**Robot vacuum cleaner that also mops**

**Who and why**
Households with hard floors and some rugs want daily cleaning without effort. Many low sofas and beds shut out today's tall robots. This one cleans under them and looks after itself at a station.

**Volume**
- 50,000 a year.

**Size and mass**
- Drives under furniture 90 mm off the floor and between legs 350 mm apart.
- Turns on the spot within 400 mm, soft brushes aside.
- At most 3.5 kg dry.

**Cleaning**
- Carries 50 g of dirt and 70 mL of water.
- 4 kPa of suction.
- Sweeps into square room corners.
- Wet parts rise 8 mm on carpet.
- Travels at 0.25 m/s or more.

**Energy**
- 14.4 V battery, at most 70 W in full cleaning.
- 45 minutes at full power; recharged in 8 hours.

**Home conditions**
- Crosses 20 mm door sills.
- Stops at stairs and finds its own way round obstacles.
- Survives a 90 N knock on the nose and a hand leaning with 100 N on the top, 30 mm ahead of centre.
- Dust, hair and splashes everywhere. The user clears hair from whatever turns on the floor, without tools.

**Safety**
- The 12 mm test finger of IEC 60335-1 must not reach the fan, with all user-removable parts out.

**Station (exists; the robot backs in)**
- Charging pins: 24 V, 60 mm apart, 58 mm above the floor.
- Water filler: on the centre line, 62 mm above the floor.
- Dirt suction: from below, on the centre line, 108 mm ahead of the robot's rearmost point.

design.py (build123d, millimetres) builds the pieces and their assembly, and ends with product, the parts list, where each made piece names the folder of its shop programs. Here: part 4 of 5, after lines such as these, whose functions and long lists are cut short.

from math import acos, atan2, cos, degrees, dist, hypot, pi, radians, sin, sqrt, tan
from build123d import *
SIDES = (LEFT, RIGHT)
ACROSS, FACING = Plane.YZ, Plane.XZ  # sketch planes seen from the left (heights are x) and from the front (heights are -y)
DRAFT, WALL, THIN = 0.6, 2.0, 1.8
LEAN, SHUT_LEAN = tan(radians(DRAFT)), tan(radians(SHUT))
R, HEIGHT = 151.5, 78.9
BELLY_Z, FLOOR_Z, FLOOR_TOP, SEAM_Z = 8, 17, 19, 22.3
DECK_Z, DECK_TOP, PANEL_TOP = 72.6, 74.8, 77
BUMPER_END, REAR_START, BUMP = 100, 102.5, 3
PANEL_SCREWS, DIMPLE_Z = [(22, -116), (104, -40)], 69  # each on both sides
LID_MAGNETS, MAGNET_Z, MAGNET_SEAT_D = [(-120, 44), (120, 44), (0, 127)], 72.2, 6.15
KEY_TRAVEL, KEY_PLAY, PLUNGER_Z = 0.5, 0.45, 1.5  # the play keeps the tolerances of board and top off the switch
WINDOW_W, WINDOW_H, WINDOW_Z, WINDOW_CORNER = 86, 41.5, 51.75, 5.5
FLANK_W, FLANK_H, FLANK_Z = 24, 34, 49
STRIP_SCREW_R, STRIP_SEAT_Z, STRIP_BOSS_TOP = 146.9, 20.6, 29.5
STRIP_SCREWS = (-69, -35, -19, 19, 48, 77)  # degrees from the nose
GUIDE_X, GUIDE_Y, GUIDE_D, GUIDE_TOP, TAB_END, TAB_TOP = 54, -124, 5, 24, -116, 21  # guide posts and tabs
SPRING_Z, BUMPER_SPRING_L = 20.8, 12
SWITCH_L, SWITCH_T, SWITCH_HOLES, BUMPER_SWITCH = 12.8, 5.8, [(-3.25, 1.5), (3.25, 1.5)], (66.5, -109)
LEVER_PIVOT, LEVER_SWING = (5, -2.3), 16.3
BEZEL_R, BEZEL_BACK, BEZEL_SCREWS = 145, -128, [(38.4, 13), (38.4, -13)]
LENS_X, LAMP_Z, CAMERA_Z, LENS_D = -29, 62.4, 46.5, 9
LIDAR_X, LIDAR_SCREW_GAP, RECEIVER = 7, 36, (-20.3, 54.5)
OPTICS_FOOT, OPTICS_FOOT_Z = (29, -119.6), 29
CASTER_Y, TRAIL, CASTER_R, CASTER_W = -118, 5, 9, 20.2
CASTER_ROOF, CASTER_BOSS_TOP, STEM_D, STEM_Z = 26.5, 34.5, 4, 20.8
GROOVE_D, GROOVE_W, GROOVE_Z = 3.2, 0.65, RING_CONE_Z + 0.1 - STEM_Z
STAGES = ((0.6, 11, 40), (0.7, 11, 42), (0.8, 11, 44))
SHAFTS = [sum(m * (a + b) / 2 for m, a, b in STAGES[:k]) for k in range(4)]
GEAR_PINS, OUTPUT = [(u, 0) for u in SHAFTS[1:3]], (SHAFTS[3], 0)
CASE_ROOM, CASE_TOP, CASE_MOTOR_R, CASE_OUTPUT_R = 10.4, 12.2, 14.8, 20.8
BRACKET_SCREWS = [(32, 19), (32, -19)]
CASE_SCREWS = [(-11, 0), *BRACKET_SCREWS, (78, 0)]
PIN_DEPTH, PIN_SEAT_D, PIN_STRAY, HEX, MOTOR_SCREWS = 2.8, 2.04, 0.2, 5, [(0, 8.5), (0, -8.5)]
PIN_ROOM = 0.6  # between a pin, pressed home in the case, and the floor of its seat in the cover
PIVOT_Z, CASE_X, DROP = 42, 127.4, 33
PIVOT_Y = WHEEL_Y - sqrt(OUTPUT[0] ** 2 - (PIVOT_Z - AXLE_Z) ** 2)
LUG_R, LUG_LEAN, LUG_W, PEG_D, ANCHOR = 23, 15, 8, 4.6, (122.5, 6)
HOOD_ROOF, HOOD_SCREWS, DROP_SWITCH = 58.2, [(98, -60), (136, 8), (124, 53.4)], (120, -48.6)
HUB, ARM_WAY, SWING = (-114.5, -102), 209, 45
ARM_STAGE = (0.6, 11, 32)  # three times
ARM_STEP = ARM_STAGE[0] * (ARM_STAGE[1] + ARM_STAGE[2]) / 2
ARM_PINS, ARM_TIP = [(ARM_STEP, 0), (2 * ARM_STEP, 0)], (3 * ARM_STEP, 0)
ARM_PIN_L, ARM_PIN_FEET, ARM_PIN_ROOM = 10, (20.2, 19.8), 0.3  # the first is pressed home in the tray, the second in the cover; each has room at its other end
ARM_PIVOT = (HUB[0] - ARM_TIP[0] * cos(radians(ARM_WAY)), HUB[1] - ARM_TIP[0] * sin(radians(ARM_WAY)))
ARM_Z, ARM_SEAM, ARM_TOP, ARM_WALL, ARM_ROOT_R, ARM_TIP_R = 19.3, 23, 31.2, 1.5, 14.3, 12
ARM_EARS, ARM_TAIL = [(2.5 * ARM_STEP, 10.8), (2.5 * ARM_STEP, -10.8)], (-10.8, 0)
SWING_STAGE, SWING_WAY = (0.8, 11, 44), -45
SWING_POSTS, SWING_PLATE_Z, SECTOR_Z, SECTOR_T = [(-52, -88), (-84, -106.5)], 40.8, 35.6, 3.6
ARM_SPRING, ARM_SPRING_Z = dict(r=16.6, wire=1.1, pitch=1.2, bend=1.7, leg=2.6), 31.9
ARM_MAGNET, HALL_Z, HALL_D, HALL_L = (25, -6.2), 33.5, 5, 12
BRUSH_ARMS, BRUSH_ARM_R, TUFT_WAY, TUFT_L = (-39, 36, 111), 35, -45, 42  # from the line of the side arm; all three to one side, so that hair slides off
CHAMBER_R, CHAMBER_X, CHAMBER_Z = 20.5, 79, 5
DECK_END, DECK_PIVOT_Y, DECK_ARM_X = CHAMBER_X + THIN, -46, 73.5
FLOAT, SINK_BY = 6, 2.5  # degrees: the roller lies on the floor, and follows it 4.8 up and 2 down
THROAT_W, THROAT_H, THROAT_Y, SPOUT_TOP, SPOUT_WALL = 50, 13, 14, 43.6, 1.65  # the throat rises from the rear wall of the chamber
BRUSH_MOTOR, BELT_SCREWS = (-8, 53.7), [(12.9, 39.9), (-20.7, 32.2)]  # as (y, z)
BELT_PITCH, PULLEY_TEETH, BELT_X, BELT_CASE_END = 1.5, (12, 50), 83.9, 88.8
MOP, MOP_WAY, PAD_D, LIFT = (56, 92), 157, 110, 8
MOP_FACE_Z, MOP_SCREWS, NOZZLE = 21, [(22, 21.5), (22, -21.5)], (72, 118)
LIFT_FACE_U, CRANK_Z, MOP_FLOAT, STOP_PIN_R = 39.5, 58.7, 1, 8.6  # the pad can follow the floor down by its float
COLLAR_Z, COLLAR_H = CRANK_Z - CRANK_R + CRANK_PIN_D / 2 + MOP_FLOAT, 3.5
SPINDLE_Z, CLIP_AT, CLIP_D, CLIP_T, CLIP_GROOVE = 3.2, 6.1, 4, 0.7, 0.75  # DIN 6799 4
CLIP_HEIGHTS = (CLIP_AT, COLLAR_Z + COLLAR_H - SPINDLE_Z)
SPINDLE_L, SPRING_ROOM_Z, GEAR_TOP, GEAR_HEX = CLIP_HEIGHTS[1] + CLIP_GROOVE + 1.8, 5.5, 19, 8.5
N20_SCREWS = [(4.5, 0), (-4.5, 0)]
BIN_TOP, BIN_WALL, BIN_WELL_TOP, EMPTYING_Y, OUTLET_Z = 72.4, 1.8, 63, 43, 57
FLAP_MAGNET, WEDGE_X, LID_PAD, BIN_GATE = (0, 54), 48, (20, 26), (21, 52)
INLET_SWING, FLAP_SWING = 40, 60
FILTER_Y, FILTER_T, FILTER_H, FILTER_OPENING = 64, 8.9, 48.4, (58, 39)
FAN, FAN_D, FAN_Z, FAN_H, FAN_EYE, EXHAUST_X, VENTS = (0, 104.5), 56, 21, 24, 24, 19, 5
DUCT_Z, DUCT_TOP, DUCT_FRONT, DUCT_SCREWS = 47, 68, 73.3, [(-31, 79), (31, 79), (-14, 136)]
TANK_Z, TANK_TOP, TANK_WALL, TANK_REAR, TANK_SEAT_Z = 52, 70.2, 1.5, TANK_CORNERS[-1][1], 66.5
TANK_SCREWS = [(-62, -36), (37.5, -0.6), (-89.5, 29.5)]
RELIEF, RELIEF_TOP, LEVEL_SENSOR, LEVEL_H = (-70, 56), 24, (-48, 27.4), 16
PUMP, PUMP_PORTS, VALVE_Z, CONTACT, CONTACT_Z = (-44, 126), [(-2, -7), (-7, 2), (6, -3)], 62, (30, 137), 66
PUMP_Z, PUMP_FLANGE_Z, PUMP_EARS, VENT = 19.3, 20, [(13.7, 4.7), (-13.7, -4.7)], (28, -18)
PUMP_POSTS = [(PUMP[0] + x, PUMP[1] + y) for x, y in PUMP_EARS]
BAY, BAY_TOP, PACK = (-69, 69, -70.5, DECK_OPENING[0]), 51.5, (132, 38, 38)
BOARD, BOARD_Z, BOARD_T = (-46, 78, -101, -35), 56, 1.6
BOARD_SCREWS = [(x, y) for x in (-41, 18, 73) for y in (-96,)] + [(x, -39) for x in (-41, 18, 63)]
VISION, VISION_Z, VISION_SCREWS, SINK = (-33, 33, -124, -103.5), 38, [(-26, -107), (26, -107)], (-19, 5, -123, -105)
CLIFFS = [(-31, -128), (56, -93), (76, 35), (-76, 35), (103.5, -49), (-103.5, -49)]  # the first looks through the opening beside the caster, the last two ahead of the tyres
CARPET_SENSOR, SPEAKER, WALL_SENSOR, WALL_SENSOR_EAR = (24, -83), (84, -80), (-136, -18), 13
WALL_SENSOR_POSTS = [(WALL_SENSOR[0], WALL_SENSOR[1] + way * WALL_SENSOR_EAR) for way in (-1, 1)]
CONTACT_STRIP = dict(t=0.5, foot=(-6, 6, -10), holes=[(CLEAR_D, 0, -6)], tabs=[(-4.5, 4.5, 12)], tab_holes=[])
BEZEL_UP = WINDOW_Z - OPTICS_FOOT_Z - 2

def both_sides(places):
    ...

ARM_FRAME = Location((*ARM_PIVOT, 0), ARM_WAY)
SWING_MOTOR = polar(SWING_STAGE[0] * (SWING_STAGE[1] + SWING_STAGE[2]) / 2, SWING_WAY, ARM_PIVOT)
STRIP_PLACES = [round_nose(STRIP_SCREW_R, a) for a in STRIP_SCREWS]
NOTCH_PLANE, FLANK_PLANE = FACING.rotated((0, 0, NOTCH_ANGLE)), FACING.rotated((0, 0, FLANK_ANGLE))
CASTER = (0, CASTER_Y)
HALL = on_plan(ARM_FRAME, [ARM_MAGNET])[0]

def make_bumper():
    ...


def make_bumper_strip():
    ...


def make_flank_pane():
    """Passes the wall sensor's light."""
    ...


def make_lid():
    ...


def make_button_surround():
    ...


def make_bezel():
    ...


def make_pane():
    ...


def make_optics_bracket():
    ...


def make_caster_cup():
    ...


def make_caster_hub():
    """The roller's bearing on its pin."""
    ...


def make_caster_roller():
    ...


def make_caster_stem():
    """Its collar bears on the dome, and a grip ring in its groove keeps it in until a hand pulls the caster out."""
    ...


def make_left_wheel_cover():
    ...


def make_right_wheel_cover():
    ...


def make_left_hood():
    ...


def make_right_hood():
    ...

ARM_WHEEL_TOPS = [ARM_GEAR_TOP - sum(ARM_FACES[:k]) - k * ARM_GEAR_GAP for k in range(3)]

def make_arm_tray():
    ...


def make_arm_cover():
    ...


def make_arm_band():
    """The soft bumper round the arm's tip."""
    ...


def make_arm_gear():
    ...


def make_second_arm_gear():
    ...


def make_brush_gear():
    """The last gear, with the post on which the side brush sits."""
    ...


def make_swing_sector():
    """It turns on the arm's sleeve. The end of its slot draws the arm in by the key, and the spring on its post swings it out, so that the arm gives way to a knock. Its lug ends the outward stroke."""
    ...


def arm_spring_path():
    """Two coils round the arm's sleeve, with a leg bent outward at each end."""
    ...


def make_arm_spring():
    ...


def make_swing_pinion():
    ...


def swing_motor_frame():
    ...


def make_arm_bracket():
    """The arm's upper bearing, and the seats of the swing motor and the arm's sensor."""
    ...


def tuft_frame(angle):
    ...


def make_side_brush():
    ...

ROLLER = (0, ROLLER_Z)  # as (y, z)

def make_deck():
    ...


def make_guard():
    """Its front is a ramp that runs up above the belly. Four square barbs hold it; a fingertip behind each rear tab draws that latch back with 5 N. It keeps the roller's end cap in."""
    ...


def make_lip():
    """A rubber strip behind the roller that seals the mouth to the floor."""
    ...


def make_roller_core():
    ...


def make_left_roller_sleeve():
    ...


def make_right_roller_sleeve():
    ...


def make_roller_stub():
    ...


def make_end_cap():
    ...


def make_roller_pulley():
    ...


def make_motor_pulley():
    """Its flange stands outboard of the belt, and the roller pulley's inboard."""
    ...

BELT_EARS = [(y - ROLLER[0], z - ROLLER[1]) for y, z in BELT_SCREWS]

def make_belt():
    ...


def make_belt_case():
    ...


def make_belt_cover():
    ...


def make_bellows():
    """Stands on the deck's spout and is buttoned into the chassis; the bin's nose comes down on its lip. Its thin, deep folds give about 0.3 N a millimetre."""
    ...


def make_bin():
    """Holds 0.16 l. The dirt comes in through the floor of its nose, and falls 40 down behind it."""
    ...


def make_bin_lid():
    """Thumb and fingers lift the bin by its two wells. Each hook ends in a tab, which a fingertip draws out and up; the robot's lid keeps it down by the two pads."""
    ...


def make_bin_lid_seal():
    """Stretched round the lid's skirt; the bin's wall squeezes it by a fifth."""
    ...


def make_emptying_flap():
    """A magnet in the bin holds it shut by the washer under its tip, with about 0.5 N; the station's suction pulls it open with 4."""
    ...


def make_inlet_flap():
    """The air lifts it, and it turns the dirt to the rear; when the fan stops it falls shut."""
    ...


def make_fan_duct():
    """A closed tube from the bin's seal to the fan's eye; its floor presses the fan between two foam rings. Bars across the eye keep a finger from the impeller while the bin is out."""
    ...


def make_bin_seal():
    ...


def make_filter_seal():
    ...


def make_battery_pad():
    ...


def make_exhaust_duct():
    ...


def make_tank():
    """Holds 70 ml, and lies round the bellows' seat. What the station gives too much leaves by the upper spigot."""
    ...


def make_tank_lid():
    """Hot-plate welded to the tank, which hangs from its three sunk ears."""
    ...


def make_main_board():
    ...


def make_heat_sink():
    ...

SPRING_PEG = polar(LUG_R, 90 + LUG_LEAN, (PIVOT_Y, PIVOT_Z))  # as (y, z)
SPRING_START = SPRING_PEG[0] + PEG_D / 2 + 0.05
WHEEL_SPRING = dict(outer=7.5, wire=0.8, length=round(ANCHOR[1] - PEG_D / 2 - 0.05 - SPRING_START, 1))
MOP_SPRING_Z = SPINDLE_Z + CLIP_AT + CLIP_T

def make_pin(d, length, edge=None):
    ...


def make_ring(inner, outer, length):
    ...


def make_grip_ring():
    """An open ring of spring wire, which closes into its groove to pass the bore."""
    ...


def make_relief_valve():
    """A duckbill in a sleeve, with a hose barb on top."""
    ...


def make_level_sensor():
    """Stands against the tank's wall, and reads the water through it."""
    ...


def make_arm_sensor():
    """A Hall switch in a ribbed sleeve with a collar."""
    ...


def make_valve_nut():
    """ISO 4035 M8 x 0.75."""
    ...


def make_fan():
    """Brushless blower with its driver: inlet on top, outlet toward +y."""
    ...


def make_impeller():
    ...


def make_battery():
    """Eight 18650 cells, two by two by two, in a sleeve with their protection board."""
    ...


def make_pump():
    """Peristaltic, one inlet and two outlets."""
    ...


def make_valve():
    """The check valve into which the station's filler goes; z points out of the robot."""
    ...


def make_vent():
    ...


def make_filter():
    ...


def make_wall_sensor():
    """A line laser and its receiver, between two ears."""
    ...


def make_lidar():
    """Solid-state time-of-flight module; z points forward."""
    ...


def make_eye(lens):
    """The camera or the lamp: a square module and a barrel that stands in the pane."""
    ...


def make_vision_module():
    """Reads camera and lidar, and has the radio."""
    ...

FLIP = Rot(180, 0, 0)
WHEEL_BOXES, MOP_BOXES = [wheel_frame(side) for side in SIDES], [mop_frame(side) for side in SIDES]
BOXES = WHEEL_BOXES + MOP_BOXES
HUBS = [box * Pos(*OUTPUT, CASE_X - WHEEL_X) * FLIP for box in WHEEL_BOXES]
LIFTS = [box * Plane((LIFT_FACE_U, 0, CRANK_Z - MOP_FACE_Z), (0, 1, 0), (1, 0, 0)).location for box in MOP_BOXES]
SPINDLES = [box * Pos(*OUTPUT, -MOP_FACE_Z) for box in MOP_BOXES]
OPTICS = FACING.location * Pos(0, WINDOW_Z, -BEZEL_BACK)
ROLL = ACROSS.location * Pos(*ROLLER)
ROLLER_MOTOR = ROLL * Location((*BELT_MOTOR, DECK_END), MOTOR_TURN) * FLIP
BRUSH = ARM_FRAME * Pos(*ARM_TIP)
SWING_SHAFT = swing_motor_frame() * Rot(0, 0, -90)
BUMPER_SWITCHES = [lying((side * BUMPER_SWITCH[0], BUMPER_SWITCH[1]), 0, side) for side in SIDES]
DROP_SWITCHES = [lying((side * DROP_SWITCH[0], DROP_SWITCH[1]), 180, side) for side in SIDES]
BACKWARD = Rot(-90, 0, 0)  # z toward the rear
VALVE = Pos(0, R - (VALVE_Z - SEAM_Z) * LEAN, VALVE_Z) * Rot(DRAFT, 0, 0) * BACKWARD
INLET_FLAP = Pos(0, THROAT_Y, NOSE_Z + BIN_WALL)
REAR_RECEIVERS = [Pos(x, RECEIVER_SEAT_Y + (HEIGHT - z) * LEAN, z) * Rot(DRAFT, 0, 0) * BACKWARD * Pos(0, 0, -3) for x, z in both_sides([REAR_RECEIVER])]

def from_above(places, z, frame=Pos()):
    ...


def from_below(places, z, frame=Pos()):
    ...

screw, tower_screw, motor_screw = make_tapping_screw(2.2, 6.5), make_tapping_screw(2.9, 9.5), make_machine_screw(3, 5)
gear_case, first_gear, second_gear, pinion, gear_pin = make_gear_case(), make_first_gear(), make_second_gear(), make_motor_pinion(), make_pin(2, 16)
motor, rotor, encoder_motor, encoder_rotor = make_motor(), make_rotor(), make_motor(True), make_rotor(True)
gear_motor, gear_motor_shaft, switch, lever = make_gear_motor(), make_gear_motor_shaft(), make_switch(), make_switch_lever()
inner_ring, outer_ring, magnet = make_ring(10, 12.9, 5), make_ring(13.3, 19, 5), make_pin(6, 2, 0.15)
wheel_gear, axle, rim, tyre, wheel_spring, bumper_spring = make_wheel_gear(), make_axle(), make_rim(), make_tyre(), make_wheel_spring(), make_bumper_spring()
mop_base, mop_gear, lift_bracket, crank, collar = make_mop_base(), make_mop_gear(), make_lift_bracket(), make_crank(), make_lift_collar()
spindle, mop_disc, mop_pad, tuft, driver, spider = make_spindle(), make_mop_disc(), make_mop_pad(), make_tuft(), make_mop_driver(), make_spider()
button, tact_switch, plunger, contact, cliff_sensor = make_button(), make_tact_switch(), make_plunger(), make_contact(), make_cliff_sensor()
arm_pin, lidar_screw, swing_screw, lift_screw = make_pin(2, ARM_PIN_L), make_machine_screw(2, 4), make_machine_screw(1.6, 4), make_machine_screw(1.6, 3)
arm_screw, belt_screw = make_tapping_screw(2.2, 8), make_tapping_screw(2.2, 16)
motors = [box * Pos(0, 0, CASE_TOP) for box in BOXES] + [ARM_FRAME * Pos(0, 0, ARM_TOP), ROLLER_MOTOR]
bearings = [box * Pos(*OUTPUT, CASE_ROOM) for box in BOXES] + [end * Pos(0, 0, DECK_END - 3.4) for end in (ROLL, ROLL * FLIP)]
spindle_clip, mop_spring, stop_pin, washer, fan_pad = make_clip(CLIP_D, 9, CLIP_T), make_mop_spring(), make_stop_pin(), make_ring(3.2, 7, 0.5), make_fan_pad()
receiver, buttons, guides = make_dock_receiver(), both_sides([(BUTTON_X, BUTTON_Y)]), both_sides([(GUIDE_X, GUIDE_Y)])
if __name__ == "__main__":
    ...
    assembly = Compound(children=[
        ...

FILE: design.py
        *[place * screw for place in from_below(both_sides(PANEL_SCREWS), DIMPLE_Z - 1.6)],  # Panel screw
        Pos() * make_button_surround(),  # Button surround-1
        *[Pos(*p) * button for p in buttons],  # Button
        Pos() * make_lid(),  # Lid-1
        *[Pos(*p, z) * magnet for z in (MAGNET_Z - 2, MAGNET_Z) for p in LID_MAGNETS],  # Lid magnet
        *[Pos(x, y + 6, CONTACT_Z) * Rot(0, 180, 0) * contact for x, y in both_sides([CONTACT])],  # Charging contact
        *[place * screw for place in from_below(both_sides([CONTACT]), CONTACT_Z - CONTACT_STRIP["t"])],  # Contact screw

        Pos() * make_bumper(),  # Bumper-1
        Pos() * make_bumper_strip(),  # Bumper strip-1
        *[place * screw for place in from_below(STRIP_PLACES, STRIP_SEAT_Z)],  # Strip screw
        *[place * washer for place in from_above(guides, GUIDE_TOP)],  # Guide washer
        *[place * screw for place in from_above(guides, GUIDE_TOP + 0.5)],  # Guide screw
        FLANK_PLANE.location * Pos(0, FLANK_Z, R - 1.7) * make_flank_pane(),  # Flank pane-1
        *[Pos(side * GUIDE_X, TAB_END, SPRING_Z) * BACKWARD * bumper_spring for side in SIDES],  # Bumper spring
        *[place * switch for place in BUMPER_SWITCHES + DROP_SWITCHES],  # Switch
        *[place * lever for place in BUMPER_SWITCHES + DROP_SWITCHES],  # Switch lever

        Pos(0, BEZEL_BACK, WINDOW_Z - BEZEL_UP) * BACKWARD * make_optics_bracket(),  # Optics bracket-1
        *[place * screw for place in from_above(both_sides([OPTICS_FOOT]), OPTICS_FOOT_Z + 1)],  # Optics screw
        OPTICS * make_bezel(),  # Bezel-1
        *[place * screw for place in from_below(both_sides(BEZEL_SCREWS), -1, OPTICS)],  # Bezel screw
        OPTICS * make_pane(),  # Pane-1
        OPTICS * Pos(LIDAR_X, 0) * make_lidar(),  # Lidar-1
        *[place * lidar_screw for place in from_below([(LIDAR_X + side * LIDAR_SCREW_GAP / 2, 0) for side in SIDES], -1, OPTICS)],  # Lidar screw
        OPTICS * Pos(LENS_X, CAMERA_Z - WINDOW_Z) * make_eye(True),  # Camera-1
        OPTICS * Pos(LENS_X, LAMP_Z - WINDOW_Z) * make_eye(False),  # Lamp-1

        *[place * receiver for place in [OPTICS * Pos(RECEIVER[0], RECEIVER[1] - WINDOW_Z), *REAR_RECEIVERS]],  # Dock receiver
        Pos(0, 0, VISION_Z) * make_vision_module(),  # Vision module-1
        Pos(0, 0, VISION_Z + BOARD_T + 2) * make_heat_sink(),  # Heat sink-1
        *[place * screw for place in from_above(VISION_SCREWS, VISION_Z + BOARD_T)],  # Vision screw

        Pos(*CASTER) * make_caster_cup(),  # Caster cup-1
        Pos(*CASTER, STEM_Z) * make_caster_stem(),  # Caster stem-1
        Pos(*CASTER, STEM_Z + GROOVE_Z + GROOVE_W / 2) * make_grip_ring(),  # Caster clip-1
        ACROSS.location * Pos(CASTER_Y - TRAIL, CASTER_R) * make_caster_roller(),  # Caster roller-1
        ACROSS.location * Pos(CASTER_Y - TRAIL, CASTER_R) * make_caster_hub(),  # Caster hub-1
        ACROSS.location * Pos(CASTER_Y - TRAIL, CASTER_R, -14) * make_pin(3, 28),  # Caster pin-1

        *[box * gear_case for box in BOXES],  # Gear case
        *[place * encoder_motor for place in motors[:2]],  # Wheel motor
        *[place * encoder_rotor for place in motors[:2]],  # Wheel rotor
        *[place * motor for place in motors[2:5]],  # Motor
        *[place * rotor for place in motors[2:5]],  # Rotor
        ROLLER_MOTOR * motor,  # Roller motor-1
        ROLLER_MOTOR * rotor,  # Roller rotor-1
        *[place * motor_screw for face, wall in zip(motors, (THIN,) * 4 + (ARM_WALL, 1.6)) for place in from_below(MOTOR_SCREWS, -wall, face)],  # Motor screw
        *[place * Pos(0, 0, -7) * pinion for place in motors[:5]],  # Motor pinion
        *[box * Pos(*p, PIN_ROOM - PIN_DEPTH) * gear_pin for box in BOXES for p in GEAR_PINS],  # Gear pin
        *[box * Pos(*GEAR_PINS[0], 10) * FLIP * first_gear for box in BOXES],  # First gear
        *[box * Pos(*GEAR_PINS[1], 0.4) * second_gear for box in BOXES],  # Second gear
        *[place * inner_ring for place in bearings],  # Inner ring
        *[place * outer_ring for place in bearings],  # Outer ring
        *[place * screw for box in BOXES for place in from_below(CASE_SCREWS, -THIN, box)],  # Case screw

        WHEEL_BOXES[0] * make_left_wheel_cover(),  # Left wheel cover-1
        WHEEL_BOXES[1] * make_right_wheel_cover(),  # Right wheel cover-1
        *[box * Pos(*OUTPUT) * wheel_gear for box in WHEEL_BOXES],  # Wheel gear
        *[hub * Pos(0, 0, 2) * axle for hub in HUBS],  # Axle
        *[hub * rim for hub in HUBS],  # Rim
        *[hub * tyre for hub in HUBS],  # Tyre
        Pos() * make_left_hood(),  # Left hood-1
        Pos() * make_right_hood(),  # Right hood-1
        *[place * screw for place in from_above(both_sides(HOOD_SCREWS), PIVOT_Z + THIN)],  # Hood screw
        *[Pos(side * ANCHOR[0], SPRING_START, SPRING_PEG[1]) * BACKWARD * wheel_spring for side in SIDES],  # Wheel spring

        *[box * mop_base for box in MOP_BOXES],  # Mop base
        *[box * Pos(*OUTPUT) * mop_gear for box in MOP_BOXES],  # Mop gear
        *[place * screw for box in MOP_BOXES for place in from_below(MOP_SCREWS, FLOOR_Z - MOP_FACE_Z, box)],  # Mop screw
        *[box * Location((LIFT_FACE_U - 1, 0, CASE_TOP), -90) * lift_bracket for box in MOP_BOXES],  # Lift bracket
        *[place * screw for box in MOP_BOXES for place in from_above(BRACKET_SCREWS, CASE_TOP + 1, box)],  # Bracket screw
        *[lift * Pos(0, STOP_PIN_R) * stop_pin for lift in LIFTS],  # Stop pin
        *[lift * gear_motor for lift in LIFTS],  # Lift motor
        *[lift * gear_motor_shaft for lift in LIFTS],  # Lift shaft
        *[place * lift_screw for lift in LIFTS for place in from_above(N20_SCREWS, 1, lift)],  # Lift screw
        *[lift * Pos(0, 0, 3.3) * crank for lift in LIFTS],  # Crank
        *[place * Pos(0, 0, SPINDLE_Z) * spindle for place in SPINDLES],  # Spindle
        *[place * driver for place in SPINDLES],  # Mop driver
        *[place * spider for place in SPINDLES],  # Spider
        *[place * Pos(0, 0, COLLAR_Z) * collar for place in SPINDLES],  # Lift collar
        *[place * Location((0, 0, SPINDLE_Z + z), 180) * spindle_clip for place in SPINDLES for z in CLIP_HEIGHTS],  # Spindle clip
        *[place * Pos(0, 0, MOP_SPRING_Z) * mop_spring for place in SPINDLES],  # Mop spring
        *[place * mop_disc for place in SPINDLES],  # Mop disc
        *[place * Pos(0, 0, SPINDLE_Z - 2) * magnet for place in SPINDLES],  # Mop magnet
        *[place * mop_pad for place in SPINDLES],  # Mop pad

        ARM_FRAME * make_arm_tray(),  # Arm tray-1
        ARM_FRAME * make_arm_cover(),  # Arm cover-1
        ARM_FRAME * make_arm_band(),  # Arm band-1
        *[place * arm_screw for place in from_below(ARM_EARS, ARM_Z, ARM_FRAME) + from_below([ARM_TAIL], ARM_Z + 2, ARM_FRAME)],  # Arm screw
        *[ARM_FRAME * Pos(*p, z) * arm_pin for p, z in zip(ARM_PINS, ARM_PIN_FEET)],  # Arm pin
        ARM_FRAME * Pos(*ARM_PINS[0], ARM_WHEEL_TOPS[0]) * FLIP * make_arm_gear(),  # Arm gear-1
        ARM_FRAME * Pos(*ARM_PINS[1], ARM_WHEEL_TOPS[1]) * FLIP * make_second_arm_gear(),  # Second arm gear-1
        BRUSH * make_brush_gear(),  # Brush gear-1
        BRUSH * Pos(0, 0, ARM_Z + ARM_WALL - 4) * make_ring(6, 9, 4),  # Brush bush-1
        BRUSH * make_side_brush(),  # Side brush-1
        *[BRUSH * tuft_frame(a) * tuft for a in BRUSH_ARMS],  # Tuft
        BRUSH * Pos(0, 0, 8.6) * FLIP * screw,  # Brush screw-1
        ARM_FRAME * Pos(0, 0, SECTOR_Z) * make_swing_sector(),  # Swing sector-1
        ARM_FRAME * Pos(0, 0, ARM_SPRING_Z) * make_arm_spring(),  # Arm spring-1
        ARM_FRAME * Pos(*ARM_MAGNET, ARM_TOP - ARM_WALL - 1.6) * magnet,  # Arm magnet-1
        Pos(*HALL, HALL_Z) * make_arm_sensor(),  # Arm sensor-1
        swing_motor_frame() * gear_motor,  # Swing motor-1
        SWING_SHAFT * gear_motor_shaft,  # Swing shaft-1
        SWING_SHAFT * Pos(0, 0, 3.3) * make_swing_pinion(),  # Swing pinion-1
        Pos() * make_arm_bracket(),  # Arm bracket-1
        *[place * swing_screw for place in from_above(N20_SCREWS, THIN, swing_motor_frame())],  # Swing screw
        *[place * screw for place in from_above(SWING_POSTS, SWING_PLATE_Z + THIN)],  # Pivot screw

        Pos() * make_deck(),  # Deck-1
        Pos() * make_guard(),  # Guard-1
        Pos(0, 15, CHAMBER_Z - THIN) * make_lip(),  # Lip-1
        ROLL * make_roller_core(),  # Roller core-1
        ROLL * make_left_roller_sleeve(),  # Left roller sleeve-1
        ROLL * FLIP * make_right_roller_sleeve(),  # Right roller sleeve-1
        ROLL * FLIP * make_roller_stub(),  # Roller stub-1
        ROLL * FLIP * make_end_cap(),  # End cap-1
        ROLL * make_roller_pulley(),  # Roller pulley-1
        ROLLER_MOTOR * Pos(0, 0, -2.7) * FLIP * make_motor_pulley(),  # Motor pulley-1
        ROLL * make_belt(),  # Belt-1
        ROLL * make_belt_case(),  # Belt case-1
        ROLL * make_belt_cover(),  # Belt cover-1
        *[place * belt_screw for place in from_above(BELT_EARS, BELT_CASE_END + 1.5, ROLL)],  # Belt screw
        Pos() * make_bellows(),  # Bellows-1

        Pos() * make_bin(),  # Bin-1
        Pos() * make_bin_lid(),  # Bin lid-1
        Pos(0, 0, BIN_TOP - 2.7) * make_bin_lid_seal(),  # Bin lid seal-1
        Pos(0, FILTER_Y, FLOOR_TOP + BIN_WALL) * make_filter(),  # Filter-1
        Pos(0, FILTER_Y + FILTER_T / 2 - FILTER_H / 2 * LEAN, FLOOR_TOP + BIN_WALL + FILTER_H / 2) * Rot(-DRAFT, 0, 0) * BACKWARD * make_filter_seal(),  # Filter seal-1
        INLET_FLAP * make_inlet_flap(),  # Inlet flap-1
        Pos(0, EMPTYING_Y, FLOOR_TOP - 1) * make_emptying_flap(),  # Emptying flap-1
        Pos(*FLAP_MAGNET, FLOOR_TOP + BIN_WALL - 0.8) * magnet,  # Flap magnet-1
        Pos(*FLAP_MAGNET, FLOOR_TOP - 1.5) * washer,  # Flap washer-1
        Pos(0, DUCT_FRONT - 2.3, OUTLET_Z) * BACKWARD * make_bin_seal(),  # Bin seal-1
        Pos() * make_fan_duct(),  # Fan duct-1
        *[place * screw for place in from_above(DUCT_SCREWS, DUCT_Z + THIN)],  # Duct screw
        *[Pos(*FAN, z - 0.5) * fan_pad for z in (FLOOR_TOP, FAN_Z + FAN_H)],  # Fan pad
        Pos(*FAN, FAN_Z) * make_fan(),  # Fan-1
        Pos(*FAN, FAN_Z) * make_impeller(),  # Impeller-1
        Pos(EXHAUST_X, FAN[1] + 30, FAN_Z + 13) * BACKWARD * make_exhaust_duct(),  # Exhaust duct-1

        Pos() * make_tank(),  # Tank-1
        Pos() * make_tank_lid(),  # Tank lid-1
        *[place * screw for place in from_above(TANK_SCREWS, TANK_SEAT_Z + THIN)],  # Tank screw
        Pos(*VENT, TANK_TOP + TANK_WALL) * make_vent(),  # Tank vent-1
        Pos(*LEVEL_SENSOR, BAY_TOP) * make_level_sensor(),  # Level sensor-1
        Pos(*RELIEF, RELIEF_TOP) * make_relief_valve(),  # Relief valve-1
        Pos(*PUMP, PUMP_Z) * make_pump(),  # Pump-1
        *[place * screw for place in from_above(PUMP_POSTS, PUMP_Z + PUMP_FLANGE_Z + THIN)],  # Pump screw
        VALVE * make_valve(),  # Refill valve-1
        VALVE * Pos(0, 0, -WALL - 4.16) * make_valve_nut(),  # Valve nut-1

        Pos(0, (BAY[2] + BAY[3]) / 2, BELLY_Z + WALL) * make_battery(),  # Battery-1
        Pos(0, (BAY[2] + BAY[3]) / 2, BAY_TOP - THIN - 2.1) * make_battery_pad(),  # Battery pad-1
        Pos(0, 0, BOARD_Z) * make_main_board(),  # Main board-1
        *[place * screw for place in from_above(BOARD_SCREWS, BOARD_Z + BOARD_T)],  # Board screw
        *[Pos(*p, BOARD_Z + BOARD_T) * tact_switch for p in buttons],  # Button switch
        *[Pos(*p, BOARD_Z + BOARD_T) * plunger for p in buttons],  # Plunger
        *[Pos(*p, FLOOR_TOP) * cliff_sensor for p in CLIFFS],  # Cliff sensor
        Pos(*CARPET_SENSOR, FLOOR_TOP) * make_pin(12, 9, 0.4),  # Carpet sensor-1
        Pos(*SPEAKER, FLOOR_TOP) * make_pin(24, 5, 0.4),  # Speaker-1
        Pos(*WALL_SENSOR, PIVOT_Z) * make_wall_sensor(),  # Wall sensor-1
        *[place * screw for place in from_above(WALL_SENSOR_POSTS, PIVOT_Z + THIN)],  # Sensor screw
    ])

    WHITE, GREY, DARK, BLACK, IVORY = "#e6e6e4 plastic", "#8c8c8c plastic", "#3a3a3c plastic", "#141414 plastic", "#efeadb plastic"
    POM = "acetal (POM)"
    made = {
        ("PC-ABS", WHITE): ["Chassis", "Bottom cover", "Top frame", "Top panel", "Lid", "Bumper", "Bumper strip", "Arm tray", "Arm cover"], ("ABS", WHITE): ["Button surround", "Mop disc"],
        ("PC-ABS", BLACK): ["Left hood", "Right hood", "Deck"], ("ABS", BLACK): ["Bezel", "Belt cover", "Fan duct", "Exhaust duct"],
        ("PA6-GF30", BLACK): ["Gear case", "Mop base", "Belt case", "Rim"], ("ABS", DARK): ["Guard", "Bin lid"], ("ABS", "clear"): ["Bin"],
        ("PC", WHITE): ["Button"], ("PC", "#08080a plastic"): ["Pane"], ("PC", "#a8a8aa plastic"): ["Flank pane"],
        (POM, BLACK): ["Caster cup", "Left wheel cover", "Right wheel cover", "Arm bracket", "End cap"],
        (POM, IVORY): ["First gear", "Wheel gear", "Mop gear", "Arm gear", "Second arm gear", "Swing sector", "Lift collar", "Mop driver", "Caster hub", "Roller stub", "Roller pulley", "Motor pulley"],
        ("PA6", IVORY): ["Second gear", "Brush gear", "Spider"], ("PP", IVORY): ["Tank", "Tank lid"],
        ("TPU", BLACK): ["Tyre", "Caster roller"], ("TPU", GREY): ["Side brush"], ("TPU", WHITE): ["Arm band"],
        ("rubber NR", "grey rubber"): ["Left roller sleeve", "Right roller sleeve"], ("rubber EPDM", "black rubber"): ["Lip", "Emptying flap", "Inlet flap"],
        ("silicone", "grey rubber"): ["Bellows", "Bin lid seal"], ("foam", "black rubber"): ["Fan pad", "Bin seal", "Filter seal", "Battery pad"],
        ("felt", "#d8d8d8 plastic"): ["Mop pad"],
        ("galvanised steel DX51D", "zinc steel"): ["Optics bracket", "Lift bracket"],
        ("brass C260", "gold"): ["Charging contact"], ("stainless steel 420", "steel"): ["Motor pinion", "Swing pinion", "Crank"], ("stainless steel 430", "steel"): ["Axle", "Spindle"],
        ("cold-heading steel C10C", "zinc steel"): ["Caster stem"], ("aluminium 6063-T6", "aluminium"): ["Roller core", "Heat sink"],
        ("spring steel", "steel"): ["Wheel spring", "Bumper spring", "Arm spring"], ("stainless steel 304", "steel"): ["Mop spring"], ("FR4", "green"): ["Main board"]}
    standard = {
        "TAPPING 2.2x6.5": [f"{use} screw" for use in ("Cover", "Panel", "Contact", "Strip", "Guide", "Optics", "Bezel", "Case", "Hood", "Mop", "Bracket", "Brush", "Pivot", "Duct", "Tank", "Pump", "Board", "Sensor", "Vision")],
        "TAPPING 2.9x9.5": ["Tower screw"], "TAPPING 2.2x8": ["Arm screw"], "TAPPING 2.2x16": ["Belt screw"], "ISO7045 M2x4": ["Lidar screw"],
        "ISO7045 M3x5": ["Motor screw"], "ISO7045 M1.6x4": ["Swing screw"], "ISO7045 M1.6x3": ["Lift screw"],  # the screws of this line have a locking patch
        "ISO2338 2x16": ["Gear pin"], "ISO2338 2x10": ["Arm pin"], "ISO2338 3x28": ["Caster pin"], "ISO7089 M3": ["Guide washer", "Flap washer"], "ISO4035 M8x0.75": ["Valve nut"],
        "DIN6799 4": ["Spindle clip"], "BEARING 6800": ["Inner ring", "Outer ring"], "MAGNET 6x2": ["Lid magnet", "Mop magnet", "Arm magnet", "Flap magnet"]}

    def unit(name, grams, finish=BLACK, **more):
        return {"bought": name, "grams": grams, "finish": finish, **more}

    def tapped(places, d, pitch, depth):
        return [{"male": False, "d": d, "pitch": pitch, "from": [*p, 0], "to": [*p, depth]} for p in places]

    MOTOR, WHEEL_MOTOR = "DC motor 370, 14.4 V 8 W, 13000 rpm, 2 A stalled", "DC motor 370, 14.4 V 8 W, 6500 rpm, 1.6 A stalled, with Hall encoder"
    BIG_MOTOR, BLOWER = "DC motor 370, 14.4 V 10 W, 6800 rpm, 2 A stalled", "brushless fan motor in a 56 mm volute, 14.4 V 35 W, with driver"
    LIFT_MOTOR = "N20 gear motor 298:1, 12 V 0.3 A"
    MICROSWITCH, TACT_SWITCH = "microswitch 12.8 x 6.5 with lever, 30 V 1 A", "tact switch 6 x 6 x 5, 12 V 50 mA"
    units = {
        "Wheel motor": unit(WHEEL_MOTOR, 42, "zinc steel", threads=tapped(MOTOR_SCREWS, 3, 0.5, 4)), "Wheel rotor": unit(WHEEL_MOTOR, 19, "steel"),
        "Motor": unit(MOTOR, 39, "zinc steel", threads=tapped(MOTOR_SCREWS, 3, 0.5, 4)), "Rotor": unit(MOTOR, 18, "steel"),
        "Roller motor": unit(BIG_MOTOR, 39, "zinc steel", threads=tapped(MOTOR_SCREWS, 3, 0.5, 4)), "Roller rotor": unit(BIG_MOTOR, 18, "steel"),
        "Lift motor": unit(LIFT_MOTOR, 9, "brass", threads=tapped(N20_SCREWS, 1.6, 0.35, -3)), "Lift shaft": unit(LIFT_MOTOR, 0.7, "steel"),
        "Swing motor": unit(LIFT_MOTOR, 9, "brass", threads=tapped(N20_SCREWS, 1.6, 0.35, -3)), "Swing shaft": unit(LIFT_MOTOR, 0.7, "steel"),
        "Fan": unit(BLOWER, 120), "Impeller": unit(BLOWER, 12, GREY),
        "Switch": unit(MICROSWITCH, 0.7), "Switch lever": unit(MICROSWITCH, 0.1, "steel"),
        "Button switch": unit(TACT_SWITCH, 0.3), "Plunger": unit(TACT_SWITCH, 0.05),
        "Battery": unit("lithium-ion pack 4S2P 18650, 14.4 V 4800 mAh, with protection board and thermistor", 400, "#2a62b8 plastic"),
        "Lidar": unit("solid-state time-of-flight lidar, 5 V 1.5 W", 20, threads=tapped(both_sides([(LIDAR_SCREW_GAP / 2, 0)]), 2, 0.4, 4)),
        "Vision module": unit("vision computer module with Wi-Fi, 5 V 2 W", 12, "#1c5c34 plastic"),
        "Camera": unit("USB camera module, 5 V 0.5 W", 2, "#2c2c30 plastic"), "Lamp": unit("white LED lamp with lens and resistor, 5 V 0.5 W", 1.5, "#ffffff plastic"),
        "Cliff sensor": unit("infrared cliff sensor, 5 V 20 mA", 1.3), "Wall sensor": unit("line laser wall sensor, 5 V 0.3 W", 6),
        "Carpet sensor": unit("ultrasonic carpet sensor 12 mm, 5 V 20 mA", 2, "aluminium"), "Dock receiver": unit("infrared receiver 38 kHz, 5 V 2 mA", 0.3),
        "Speaker": unit("loudspeaker 24 mm, 8 ohm 1 W", 5), "Pump": unit("peristaltic pump, 12 V 2 W", 32, IVORY),
        "Refill valve": unit("bulkhead check valve M8 x 0.75 with hose barb", 0.6, GREY, material="PP", threads=[{"male": True, "d": 8, "pitch": 0.75, "from": [0, 0, 0], "to": [0, 0, -8]}]),
        "Tank vent": unit("hydrophobic vent membrane 8 mm", 0.01, "#f4f4f4 plastic", material="PP"),
        "Relief valve": unit("duckbill relief valve 0.05 bar, 5 mm, with hose barb", 0.2, GREY, material="PP"),
        "Level sensor": unit("capacitive level sensor, empty to full, 5 V 3 mA", 0.8), "Arm sensor": unit("Hall switch, 5 V 5 mA", 0.4),
        "Caster clip": unit("round wire grip ring 4.5 x 0.45", 0.013, "steel", material="spring steel", flexible=True), "Stop pin": unit("self-clinching pin 3 x 6", 0.3, "steel", material="stainless steel 420"),
        "Filter": unit("pleated filter 68 x 48.4 x 8.9", 9, "#f4f4f4 plastic", material="ABS"), "Brush bush": unit("sintered bronze bush 6 x 9 x 4", 1, "bronze", material="sintered bronze"),
        "Belt": unit("toothed belt S1.5M, 80 teeth, 4 wide", 0.4, "black rubber", material="rubber CR"),
        "Tuft": unit("nylon bristle tuft", 0.2, "#6e6e6e plastic", material="PA6", flexible=True)}

    def some(name, first, count=1):
        return [f"{name}-{k}" for k in range(first, first + count)]

    def share(name, k, each):
        """The k-th set of so many copies."""
        return some(name, (k - 1) * each + 1, each)

    def point(place, *at):
        return [round(v, 3) for v in (place * Pos(*at)).position]

    def hinge(name, on, at, axis, **more):
        return {"name": name, "type": "hinge", "on": on, "moves": name, "at": at, "axis": axis, **more}

    def slide(name, on, at, axis, travel, **more):
        return {"name": name, "type": "slide", "on": on, "moves": name, "at": at, "axis": axis, "range": [0, travel], **more}

    def meshing(follows, drive, stage, pinion, wheel):
        return {"follows": follows, "drive": drive, "ratio": -stage[2] / stage[1], "between": [pinion, wheel]}

    def put(copies, way=None, travel=80):
        copies = [copies] if isinstance(copies, str) else copies
        return {"put": copies, "from": way, "travel": travel} if way else {"put": copies}

    def group(name, *steps):
        return {"group": name, "steps": list(steps)}

    X, Y, UP, DOWN, AHEAD = [1, 0, 0], [0, 1, 0], [0, 0, 1], [0, 0, -1], [0, -1, 0]
    against = lambda way: [-v for v in way]
    way_of = lambda place: [round(b - a, 4) for a, b in zip((place * Pos()).position, (place * Pos(0, 0, 1)).position)]
    bodies, joins, joints, couples, stops, followers, springs, drives, modules = {"frame": ["Chassis-1"]}, [], [], [], [], [], [], [], []

    def gear_train(name, on, k, motor, rotor, output, cover, axis):
        """The joints, joins and assembly steps of the k-th gearbox."""
        box, inward = BOXES[k - 1], against(way_of(BOXES[k - 1]))
        case, pinion, first, second, rings = f"Gear case-{k}", f"Motor pinion-{k}", f"First gear-{k}", f"Second gear-{k}", [f"Inner ring-{k}", f"Outer ring-{k}"]
        shafts = [f"{name} rotor", f"{name} first gear", f"{name} second gear", name]
        bodies.update(zip(shafts, ([rotor, pinion], [first], [second], [output, rings[0]])))
        bodies.setdefault(on, []).extend([case, motor, cover, rings[1], *share("Motor screw", k, 2), *share("Gear pin", k, 2), *share("Case screw", k, 4)])
        joints.extend(hinge(shaft, on, point(box, u, 0, 5), axis) for shaft, u in zip(shafts, SHAFTS))
        couples.extend(meshing(*stage) for stage in zip(shafts, shafts[1:], STAGES, (pinion, first, second), (first, second, output)))
        joins.extend([a, b, "press"] for a, b in [(rings[0], output), (rings[1], case), *[(pin, case) for pin in share("Gear pin", k, 2)]])
        joins.append([pinion, rotor, "glue"])
        return [put(case), put([motor, rotor], against(inward), 50), *[put(copies, inward, 30) for copies in (
            share("Motor screw", k, 2), pinion, rings, share("Gear pin", k, 2), output, first, second, cover, share("Case screw", k, 4))]]

    for k, (side, hand) in enumerate(zip(SIDES, ("left", "right")), 1):
        # wheel: 55.5:1, on an arm that a spring pulls down
        wheel, arm, cover, hood = f"{hand} wheel", f"{hand} suspension", f"{hand.title()} wheel cover-1", f"{hand.title()} hood-1"
        joints.append(hinge(arm, "frame", [side * CASE_X, PIVOT_Y, PIVOT_Z], against(X), range=[0, DROP], lifted=True))
        steps = gear_train(wheel, arm, k, f"Wheel motor-{k}", f"Wheel rotor-{k}", f"Wheel gear-{k}", cover, X)
        bodies[wheel] += [f"Axle-{k}", f"Rim-{k}", f"Tyre-{k}"]
        joins += [[f"Axle-{k}", f"Wheel gear-{k}", "press"], [f"Axle-{k}", f"Rim-{k}", "press"], [f"Tyre-{k}", f"Rim-{k}", "overmould"]]
        stops += [{"joint": arm, "at": 0, "between": [f"Gear case-{k}", hood]}, {"joint": arm, "at": DROP, "between": [cover, hood]}]
        springs += [{"copy": f"Wheel spring-{k}", "from": [arm, [side * ANCHOR[0], SPRING_START, SPRING_PEG[1]]],
                     "to": ["frame", [side * ANCHOR[0], SPRING_START + WHEEL_SPRING["length"], SPRING_PEG[1]]]},
                    {"copy": f"Bumper spring-{k}", "from": ["bumper", [side * GUIDE_X, TAB_END, SPRING_Z]], "to": ["frame", [side * GUIDE_X, TAB_END + BUMPER_SPRING_L, SPRING_Z]]}]
        for feeler, n, pusher in ((f"{hand} bumper lever", k, "Bumper strip-1"), (f"{hand} drop lever", k + 2, f"Gear case-{k}")):
            place, bodies[feeler] = (BUMPER_SWITCHES + DROP_SWITCHES)[n - 1], [f"Switch lever-{n}"]
            joints.append(hinge(feeler, "frame", point(place, *LEVER_PIVOT, SWITCH_T / 2), against(way_of(place)), range=[0, LEVER_SWING], holds_by=[f"Switch-{n}", f"Switch lever-{n}"]))
            followers.append({"joint": feeler, "between": [f"Switch lever-{n}", pusher], "toward": -1})
        drives.append({"joint": wheel, "by": [f"Wheel motor-{k}", f"Wheel rotor-{k}"], "rated": 0.2, "peak": 0.6, "speed": 540})
        modules += [group(f"{hand} tyre", put(f"Rim-{k}"), put(f"Tyre-{k}", [-side, 0, 0], 30)),
                    group(f"{hand} wheel module", *steps, put(f"Axle-{k}", [-side, 0, 0], 50), put(f"@{hand} tyre", [-side, 0, 0], 50))]

        # mop: the same gearbox; the spindle slides on the keys of its driver, a spring presses it on to the floor, and a crank lifts it
        spin, lift, crank_name, clip_names = f"{hand} mop", f"{hand} mop lift", f"{hand} lift crank", share("Spindle clip", k, 2)
        outward, lift_motor = way_of(LIFTS[k - 1]), [f"Lift motor-{k}", f"Lift shaft-{k}"]
        steps = gear_train(spin, "frame", k + 2, f"Motor-{k}", f"Rotor-{k}", f"Mop gear-{k}", f"Mop base-{k}", UP)
        bodies[spin].append(f"Mop driver-{k}")
        bodies[lift] = [f"Spindle-{k}", f"Spider-{k}", f"Lift collar-{k}", *clip_names, f"Mop disc-{k}", f"Mop magnet-{k}", f"Mop pad-{k}"]
        bodies[crank_name] = [lift_motor[1], f"Crank-{k}"]
        joints += [slide(lift, spin, point(SPINDLES[k - 1], 0, 0, MOP_FACE_Z), UP, LIFT, range=[-MOP_FLOAT, LIFT]), hinge(crank_name, "frame", point(LIFTS[k - 1]), outward, range=[0, 180])]
        stops += [{"joint": crank_name, "at": at, "between": [f"Crank-{k}", f"Stop pin-{k}"]} for at in (0, 180)]
        followers.append({"joint": lift, "between": [f"Lift collar-{k}", f"Crank-{k}"], "toward": -1})
        springs.append({"copy": f"Mop spring-{k}", "from": [lift, point(SPINDLES[k - 1], 0, 0, MOP_SPRING_Z)], "to": [spin, point(SPINDLES[k - 1], 0, 0, MOP_FACE_Z + SPRING_ROOM_Z)]})
        joins += [[f"Lift collar-{k}", f"Spindle-{k}", "press"], [f"Crank-{k}", lift_motor[1], "glue"], [f"Stop pin-{k}", f"Lift bracket-{k}", "press"],
                  [f"Spider-{k}", f"Spindle-{k}", "press"], [f"Mop driver-{k}", f"Mop gear-{k}", "press"],
                  *[[clip, f"Spindle-{k}", "snap"] for clip in clip_names], [f"Mop magnet-{k}", f"Mop disc-{k}", "glue"], [f"Mop magnet-{k}", f"Spindle-{k}", "magnet"],
                  [f"Mop pad-{k}", f"Mop disc-{k}", "glue"]]  # the pad sticks to hook tape on the disc, and peels off for washing
        drives += [{"joint": spin, "by": [f"Motor-{k}", f"Rotor-{k}"], "rated": 0.2, "peak": 0.6, "speed": 1080},
                   {"joint": crank_name, "by": lift_motor, "rated": 0.05, "peak": 0.12, "speed": 180}]
        sideways = way_of(SPINDLES[k - 1] * Rot(0, 90, 0))
        modules += [group(f"{hand} lift", put(f"Lift bracket-{k}"), put(f"Stop pin-{k}", against(outward), 15), put(lift_motor, against(outward), 30),
                          put(share("Lift screw", k, 2), outward, 20), put(f"Crank-{k}", outward, 20)),
                    group(f"{hand} spindle", put(f"Spindle-{k}"), put(f"Spider-{k}", UP, 30)),
                    group(f"{hand} mop drive", *steps, put(f"Mop driver-{k}", UP, 15), put(f"@{hand} spindle", UP, 70), put(f"@{hand} lift", UP, 50), put(share("Bracket screw", k, 2), UP, 50),
                          put(f"Lift collar-{k}", UP, 20), put(clip_names[1], sideways, 15), put(f"Mop spring-{k}", DOWN, 30), put(clip_names[0], sideways, 15)),
                    group(f"{hand} mop disc", put(f"Mop disc-{k}"), put(f"Mop magnet-{k}", DOWN, 10), put(f"Mop pad-{k}", DOWN, 10))]

    # side arm: the brush runs at 24.6:1 from the motor that stands in the arm's pivot
    arm_shafts, arm_gears = ["side rotor", "side first gear", "side second gear", "side brush"], ["Motor pinion-5", "Arm gear-1", "Second arm gear-1", "Brush gear-1"]
    bodies.update({"side arm": ["Arm tray-1", "Arm cover-1", "Arm band-1", *some("Arm screw", 1, 3), *some("Arm pin", 1, 2), "Brush bush-1", "Motor-3", *share("Motor screw", 5, 2), "Arm magnet-1"],
                   "swing sector": ["Swing sector-1"],
                   "side rotor": ["Rotor-3", "Motor pinion-5"], "side first gear": ["Arm gear-1"], "side second gear": ["Second arm gear-1"],
                   "side brush": ["Brush gear-1", "Side brush-1", *some("Tuft", 1, 3), "Brush screw-1"], "swing pinion": ["Swing shaft-1", "Swing pinion-1"]})
    joints += [hinge("side arm", "frame", [*ARM_PIVOT, SECTOR_Z], UP, range=[-SWING, 0], moves="swing sector"),
               hinge("arm yield", "swing sector", [*ARM_PIVOT, ARM_TOP], UP, range=[-SWING, 0], moves="side arm"), hinge("swing pinion", "frame", [*SWING_MOTOR, SWING_PLATE_Z], UP),
               *[hinge(shaft, "side arm", point(ARM_FRAME, k * ARM_STEP, 0, ARM_SEAM), UP) for k, shaft in enumerate(arm_shafts)]]
    couples += [meshing(arm_shafts[k], arm_shafts[k + 1], ARM_STAGE, arm_gears[k], arm_gears[k + 1]) for k in range(3)]
    couples.append(meshing("swing pinion", "side arm", SWING_STAGE, "Swing pinion-1", "Swing sector-1"))
    stops += [{"joint": "side arm", "at": at, "between": [piece, "Chassis-1"]} for at, piece in ((0, "Swing sector-1"), (-SWING, "Arm tray-1"))]
    stops += [{"joint": "arm yield", "at": 0, "between": ["Arm cover-1", "Swing sector-1"]}, {"joint": "arm yield", "at": -SWING, "between": ["Arm tray-1", "Chassis-1"]}]
    tips = [point(ARM_FRAME * Pos(0, 0, ARM_SPRING_Z), *(arm_spring_path()[k] @ 1)) for k in (0, -1)]
    springs.append({"copy": "Arm spring-1", "from": ["side arm", tips[0]], "to": ["swing sector", tips[1]]})
    joins += [[a, b, "press"] for a, b in (("Arm pin-1", "Arm tray-1"), ("Arm pin-2", "Arm cover-1"), ("Brush bush-1", "Arm tray-1"), ("Arm sensor-1", "Arm bracket-1"))]
    joins += [[a, b, "glue"] for a, b in (("Swing pinion-1", "Swing shaft-1"), ("Arm magnet-1", "Arm cover-1"))]
    joins += [["Motor pinion-5", "Rotor-3", "glue"], ["Arm band-1", "Arm cover-1", "glue"], *[["Side brush-1", t, "overmould"] for t in some("Tuft", 1, 3)]]
    drives += [{"joint": "side arm", "by": ["Swing motor-1", "Swing shaft-1"], "rated": 0.18, "peak": 0.43, "speed": 45},
               {"joint": "side brush", "by": ["Motor-3", "Rotor-3"], "rated": 0.08, "peak": 0.25, "speed": 1800}]
    modules += [group("arm tray", put("Arm tray-1"), put(["Brush bush-1", "Arm pin-1"], UP, 15)),
                group("side arm", put("Arm cover-1"), put("Arm magnet-1", DOWN, 15), put("Arm spring-1", UP, 25), put("Swing sector-1", UP, 20), put(["Motor-3", "Rotor-3"], UP, 30),
                      *[put(copies, DOWN, 25) for copies in (share("Motor screw", 5, 2), "Motor pinion-5", "Arm pin-2", "Arm gear-1", "Second arm gear-1", "Brush gear-1", "@arm tray", some("Arm screw", 1, 3))],
                      put("Arm band-1", way_of(ARM_FRAME * Rot(0, 90, 0)), 25)),
                group("swing drive", put("Arm bracket-1"), put(["Swing motor-1", "Swing shaft-1"], UP, 15), put(some("Swing screw", 1, 2), DOWN, 15), put("Swing pinion-1", DOWN, 15),
                      put("Arm sensor-1", UP, 15)),
                group("side brush", put(some("Tuft", 1, 3)), put("Side brush-1", UP, 25))]

    # brush deck: it floats on two pivots, and a belt turns the roller at 4.2:1
    sleeves = ["Left roller sleeve-1", "Right roller sleeve-1"]
    bodies.update({"deck": ["Deck-1", "Guard-1", "Lip-1", "End cap-1", "Outer ring-5", "Outer ring-6", "Belt case-1", "Belt cover-1", *some("Belt screw", 1, 2), "Belt-1",
                            "Roller motor-1", *share("Motor screw", 6, 2)],
                   "roller": ["Roller core-1", *sleeves, "Roller stub-1", "Roller pulley-1", "Inner ring-5", "Inner ring-6"], "roller rotor": ["Roller rotor-1", "Motor pulley-1"]})
    joints += [hinge("deck", "frame", [0, DECK_PIVOT_Y, FLOOR_Z], X, range=[-SINK_BY, FLOAT], holds_by="load", lifted=True),  # the floor carries it
               hinge("roller", "deck", [0, *ROLLER], X), hinge("roller rotor", "deck", [DECK_END, *BRUSH_MOTOR], X)]
    couples.append({"follows": "roller rotor", "drive": "roller", "between": ["Motor pulley-1", "Roller pulley-1"], "belt": "Belt-1"})
    stops += [{"joint": "deck", "at": -SINK_BY, "between": ["Deck-1", "Bottom cover-1"]}, {"joint": "deck", "at": FLOAT, "between": ["Deck-1", "Chassis-1"]}]
    bends = [["Bellows-1", "Deck-1"]]  # its cuff is stretched over the spout, and its folds follow the deck
    joins += [[a, b, "press"] for a, b in (*[(s, "Roller core-1") for s in sleeves], ("Roller stub-1", "Roller core-1"), ("Inner ring-6", "Roller stub-1"), ("Outer ring-6", "End cap-1"),
                                           ("Inner ring-5", "Roller pulley-1"), ("Outer ring-5", "Belt case-1"), ("Motor pulley-1", "Roller rotor-1"))]
    joins += [["Guard-1", "Deck-1", "snap"], ["Bellows-1", "Chassis-1", "snap"], ["Lip-1", "Guard-1", "glue"]]
    drives.append({"joint": "roller", "by": ["Roller motor-1", "Roller rotor-1"], "rated": 0.05, "peak": 0.1, "speed": 7200})
    modules += [group("end cap", put("End cap-1"), put(["Inner ring-6", "Outer ring-6"], against(X), 15), put("Roller stub-1", against(X), 25)),
                group("roller", put("Roller core-1"), put(sleeves[0], X, 90), put(sleeves[1], against(X), 90), put("@end cap", against(X), 20)),
                group("belt drive", put("Belt case-1"), put(["Roller motor-1", "Roller rotor-1"], against(X), 15),
                      *[put(copies, X, 25) for copies in (share("Motor screw", 6, 2), ["Inner ring-5", "Outer ring-5"], "Roller pulley-1", "Belt-1", "Motor pulley-1", "Belt cover-1")]),
                group("guard", put("Guard-1"), put("Lip-1", DOWN, 10)),
                group("deck", put("Deck-1"), put("@belt drive", X, 40), put(some("Belt screw", 1, 2), X, 20))]

    # caster, bumper, fan, bin and top
    magnets = some("Lid magnet", 1, 6)
    bodies.update({"caster": ["Caster cup-1", "Caster stem-1", "Caster clip-1", "Caster pin-1"], "caster roller": ["Caster roller-1", "Caster hub-1"], "fan": ["Impeller-1"],
                   "bumper": ["Bumper-1", "Bumper strip-1", *some("Strip screw", 1, len(STRIP_SCREWS)), "Flank pane-1"],
                   "lid": ["Lid-1", *magnets[3:]], "bin": ["Bin-1", "Bin lid-1", "Bin lid seal-1", "Filter-1", "Filter seal-1", "Inlet flap-1", "Emptying flap-1", "Flap magnet-1", "Flap washer-1"]})
    joints += [hinge("caster", "frame", [*CASTER, CASTER_ROOF], UP), hinge("caster roller", "caster", [0, CASTER_Y - TRAIL, CASTER_R], X), hinge("fan", "frame", [*FAN, FAN_Z + 8], UP),
               slide("bumper", "frame", [0, GUIDE_Y, SPRING_Z], Y, BUMP),  # a knock from one side skews it on its posts, and works that side's switch alone
               slide("lid", "frame", [0, 70, DECK_TOP], UP, 80, loose=True),  # three pairs of magnets hold it down
               slide("bin", "frame", [0, EMPTYING_Y, BIN_TOP], UP, 60, loose=True, after={"lid": 80})]
    stops += [{"joint": "bumper", "at": at, "between": ["Bumper strip-1", "Chassis-1"]} for at in (0, BUMP)]
    joins += [[a, b, "press"] for a, b in (("Caster stem-1", "Caster cup-1"), ("Caster pin-1", "Caster cup-1"), ("Caster hub-1", "Caster roller-1"), ("Relief valve-1", "Chassis-1"),
                                           ("Bin lid seal-1", "Bin lid-1"), ("Exhaust duct-1", "Fan-1"))]
    joins += [[a, b, "glue"] for a, b in (("Flank pane-1", "Bumper-1"), ("Pane-1", "Bezel-1"), ("Camera-1", "Optics bracket-1"), ("Lamp-1", "Optics bracket-1"),
                                          ("Bin seal-1", "Fan duct-1"), ("Filter seal-1", "Filter-1"), ("Fan pad-1", "Fan-1"), ("Fan pad-2", "Fan-1"), ("Fan pad-1", "Chassis-1"),
                                          ("Battery pad-1", "Battery-1"), ("Dock receiver-1", "Optics bracket-1"), ("Heat sink-1", "Vision module-1"), ("Carpet sensor-1", "Chassis-1"),
                                          ("Speaker-1", "Chassis-1"), ("Level sensor-1", "Chassis-1"), ("Flap magnet-1", "Bin-1"), ("Flap washer-1", "Emptying flap-1"),
                                          *[(r, "Top frame-1") for r in some("Dock receiver", 2, 2)], *[(m, "Top frame-1") for m in magnets[:3]], *[(m, "Lid-1") for m in magnets[3:]])]
    joins += [[flap, "Bin-1", "glue"] for flap in ("Inlet flap-1", "Emptying flap-1")]  # each along its root only
    joins += [[a, b, "snap"] for a, b in (("Caster clip-1", "Caster stem-1"), ("Bin lid-1", "Bin-1"), *[(c, "Chassis-1") for c in some("Cliff sensor", 1, len(CLIFFS)) + some("Switch", 1, 4)])]
    joins += [["Tank lid-1", "Tank-1", "weld"], ["Tank vent-1", "Tank lid-1", "weld"], *[[s, "Main board-1", "solder"] for s in some("Button switch", 1, 2)]]
    limbs = [{"name": "inlet flap", "of": "Inlet flap-1", "box": [[-30, -THROAT_H / 2 - 0.7, -1], [30, 12, 2]], "at": point(INLET_FLAP, 0, -THROAT_H / 2 - 0.7, 0.5), "axis": X, "range": [0, INLET_SWING]},
             {"name": "emptying flap", "of": "Emptying flap-1", "box": [[-17, -6.5, -1], [17, 17, 2]], "at": [0, EMPTYING_Y - 6.5, FLOOR_TOP - 1], "axis": X, "range": [-FLAP_SWING, 0],
              "with": ["Flap washer-1"]}]
    for k, (name, at) in enumerate(zip(("right button", "left button"), buttons), 1):
        key = [f"Button switch-{k}", f"Plunger-{k}"]
        bodies[name] = [f"Button-{k}", key[1]]
        joints.append(slide(name, "frame", [*at, DECK_Z], DOWN, KEY_TRAVEL, range=[-KEY_PLAY, KEY_TRAVEL], holds_by=key))
        stops += [{"joint": name, "at": -KEY_PLAY, "between": [f"Button-{k}", "Button surround-1"]}, {"joint": name, "at": KEY_TRAVEL, "between": key}]
        joins.append([*bodies[name], "rests"])
    drives.append({"joint": "fan", "by": ["Fan-1", "Impeller-1"], "rated": 0.01, "peak": 0.02, "speed": 180000})
    modules += [group("caster roller", put("Caster roller-1"), put("Caster hub-1", X, 25)),
                group("caster", put("Caster cup-1"), put("@caster roller", DOWN, 25), put("Caster pin-1", X, 40), put("Caster stem-1", UP, 10), put("Caster clip-1", UP, 5)),
                group("fan", put(["Fan-1", "Impeller-1"]), put("Exhaust duct-1", Y, 10), put("Fan pad-2", UP, 10)),
                group("fan duct", put("Fan duct-1"), put("Bin seal-1", AHEAD, 10)),
                group("tank", put("Tank-1"), put("Tank lid-1", UP, 10), put("Tank vent-1", UP, 10)),
                group("board", put("Main board-1"), *[put([f"Button switch-{k}", f"Plunger-{k}"], UP, 10) for k in (1, 2)]),
                group("vision", put("Vision module-1"), put("Heat sink-1", UP, 10)),
                group("window", put("Bezel-1"), put("Pane-1", AHEAD, 10)),
                group("optics", put("Optics bracket-1"), put(["Lidar-1", "Camera-1", "Lamp-1", "Dock receiver-1"], AHEAD, 20), put(some("Lidar screw", 1, 2), Y, 20),
                      put("@window", AHEAD, 20), put(some("Bezel screw", 1, 4), Y, 20)),
                group("bumper", put("Bumper-1"), put("Flank pane-1", list(FLANK_PLANE.z_dir), 10)),
                group("top", put("Top frame-1"), put(magnets[:3], UP, 10), put(some("Button", 1, 2), UP, 20), put("Button surround-1", UP, 10), put("Top panel-1", UP, 15),
                      put(some("Panel screw", 1, 4), DOWN), put(some("Charging contact", 1, 2), DOWN), put(some("Contact screw", 1, 2), DOWN),
                      put("Refill valve-1", way_of(VALVE), 20), put("Valve nut-1", against(way_of(VALVE)), 15), put(some("Dock receiver", 2, 2), against(way_of(VALVE)), 8)),
                group("battery", put("Battery-1"), put("Battery pad-1", UP, 10)),
                group("filter", put("Filter-1"), put("Filter seal-1", Y, 10)),
                group("bin lid", put("Bin lid-1"), put("Bin lid seal-1", DOWN, 15)),
                group("bin", put("Bin-1"), put("Flap magnet-1", UP, 60), put("Emptying flap-1", DOWN, 10), put("Flap washer-1", DOWN, 10), put("Inlet flap-1", UP, 20),
                      put("@filter", UP, 60), put("@bin lid", UP, 20)),
                group("lid", put("Lid-1"), put(magnets[3:], DOWN, 10))]
    both = lambda name: [f"@{hand} {name}" for hand in ("left", "right")]
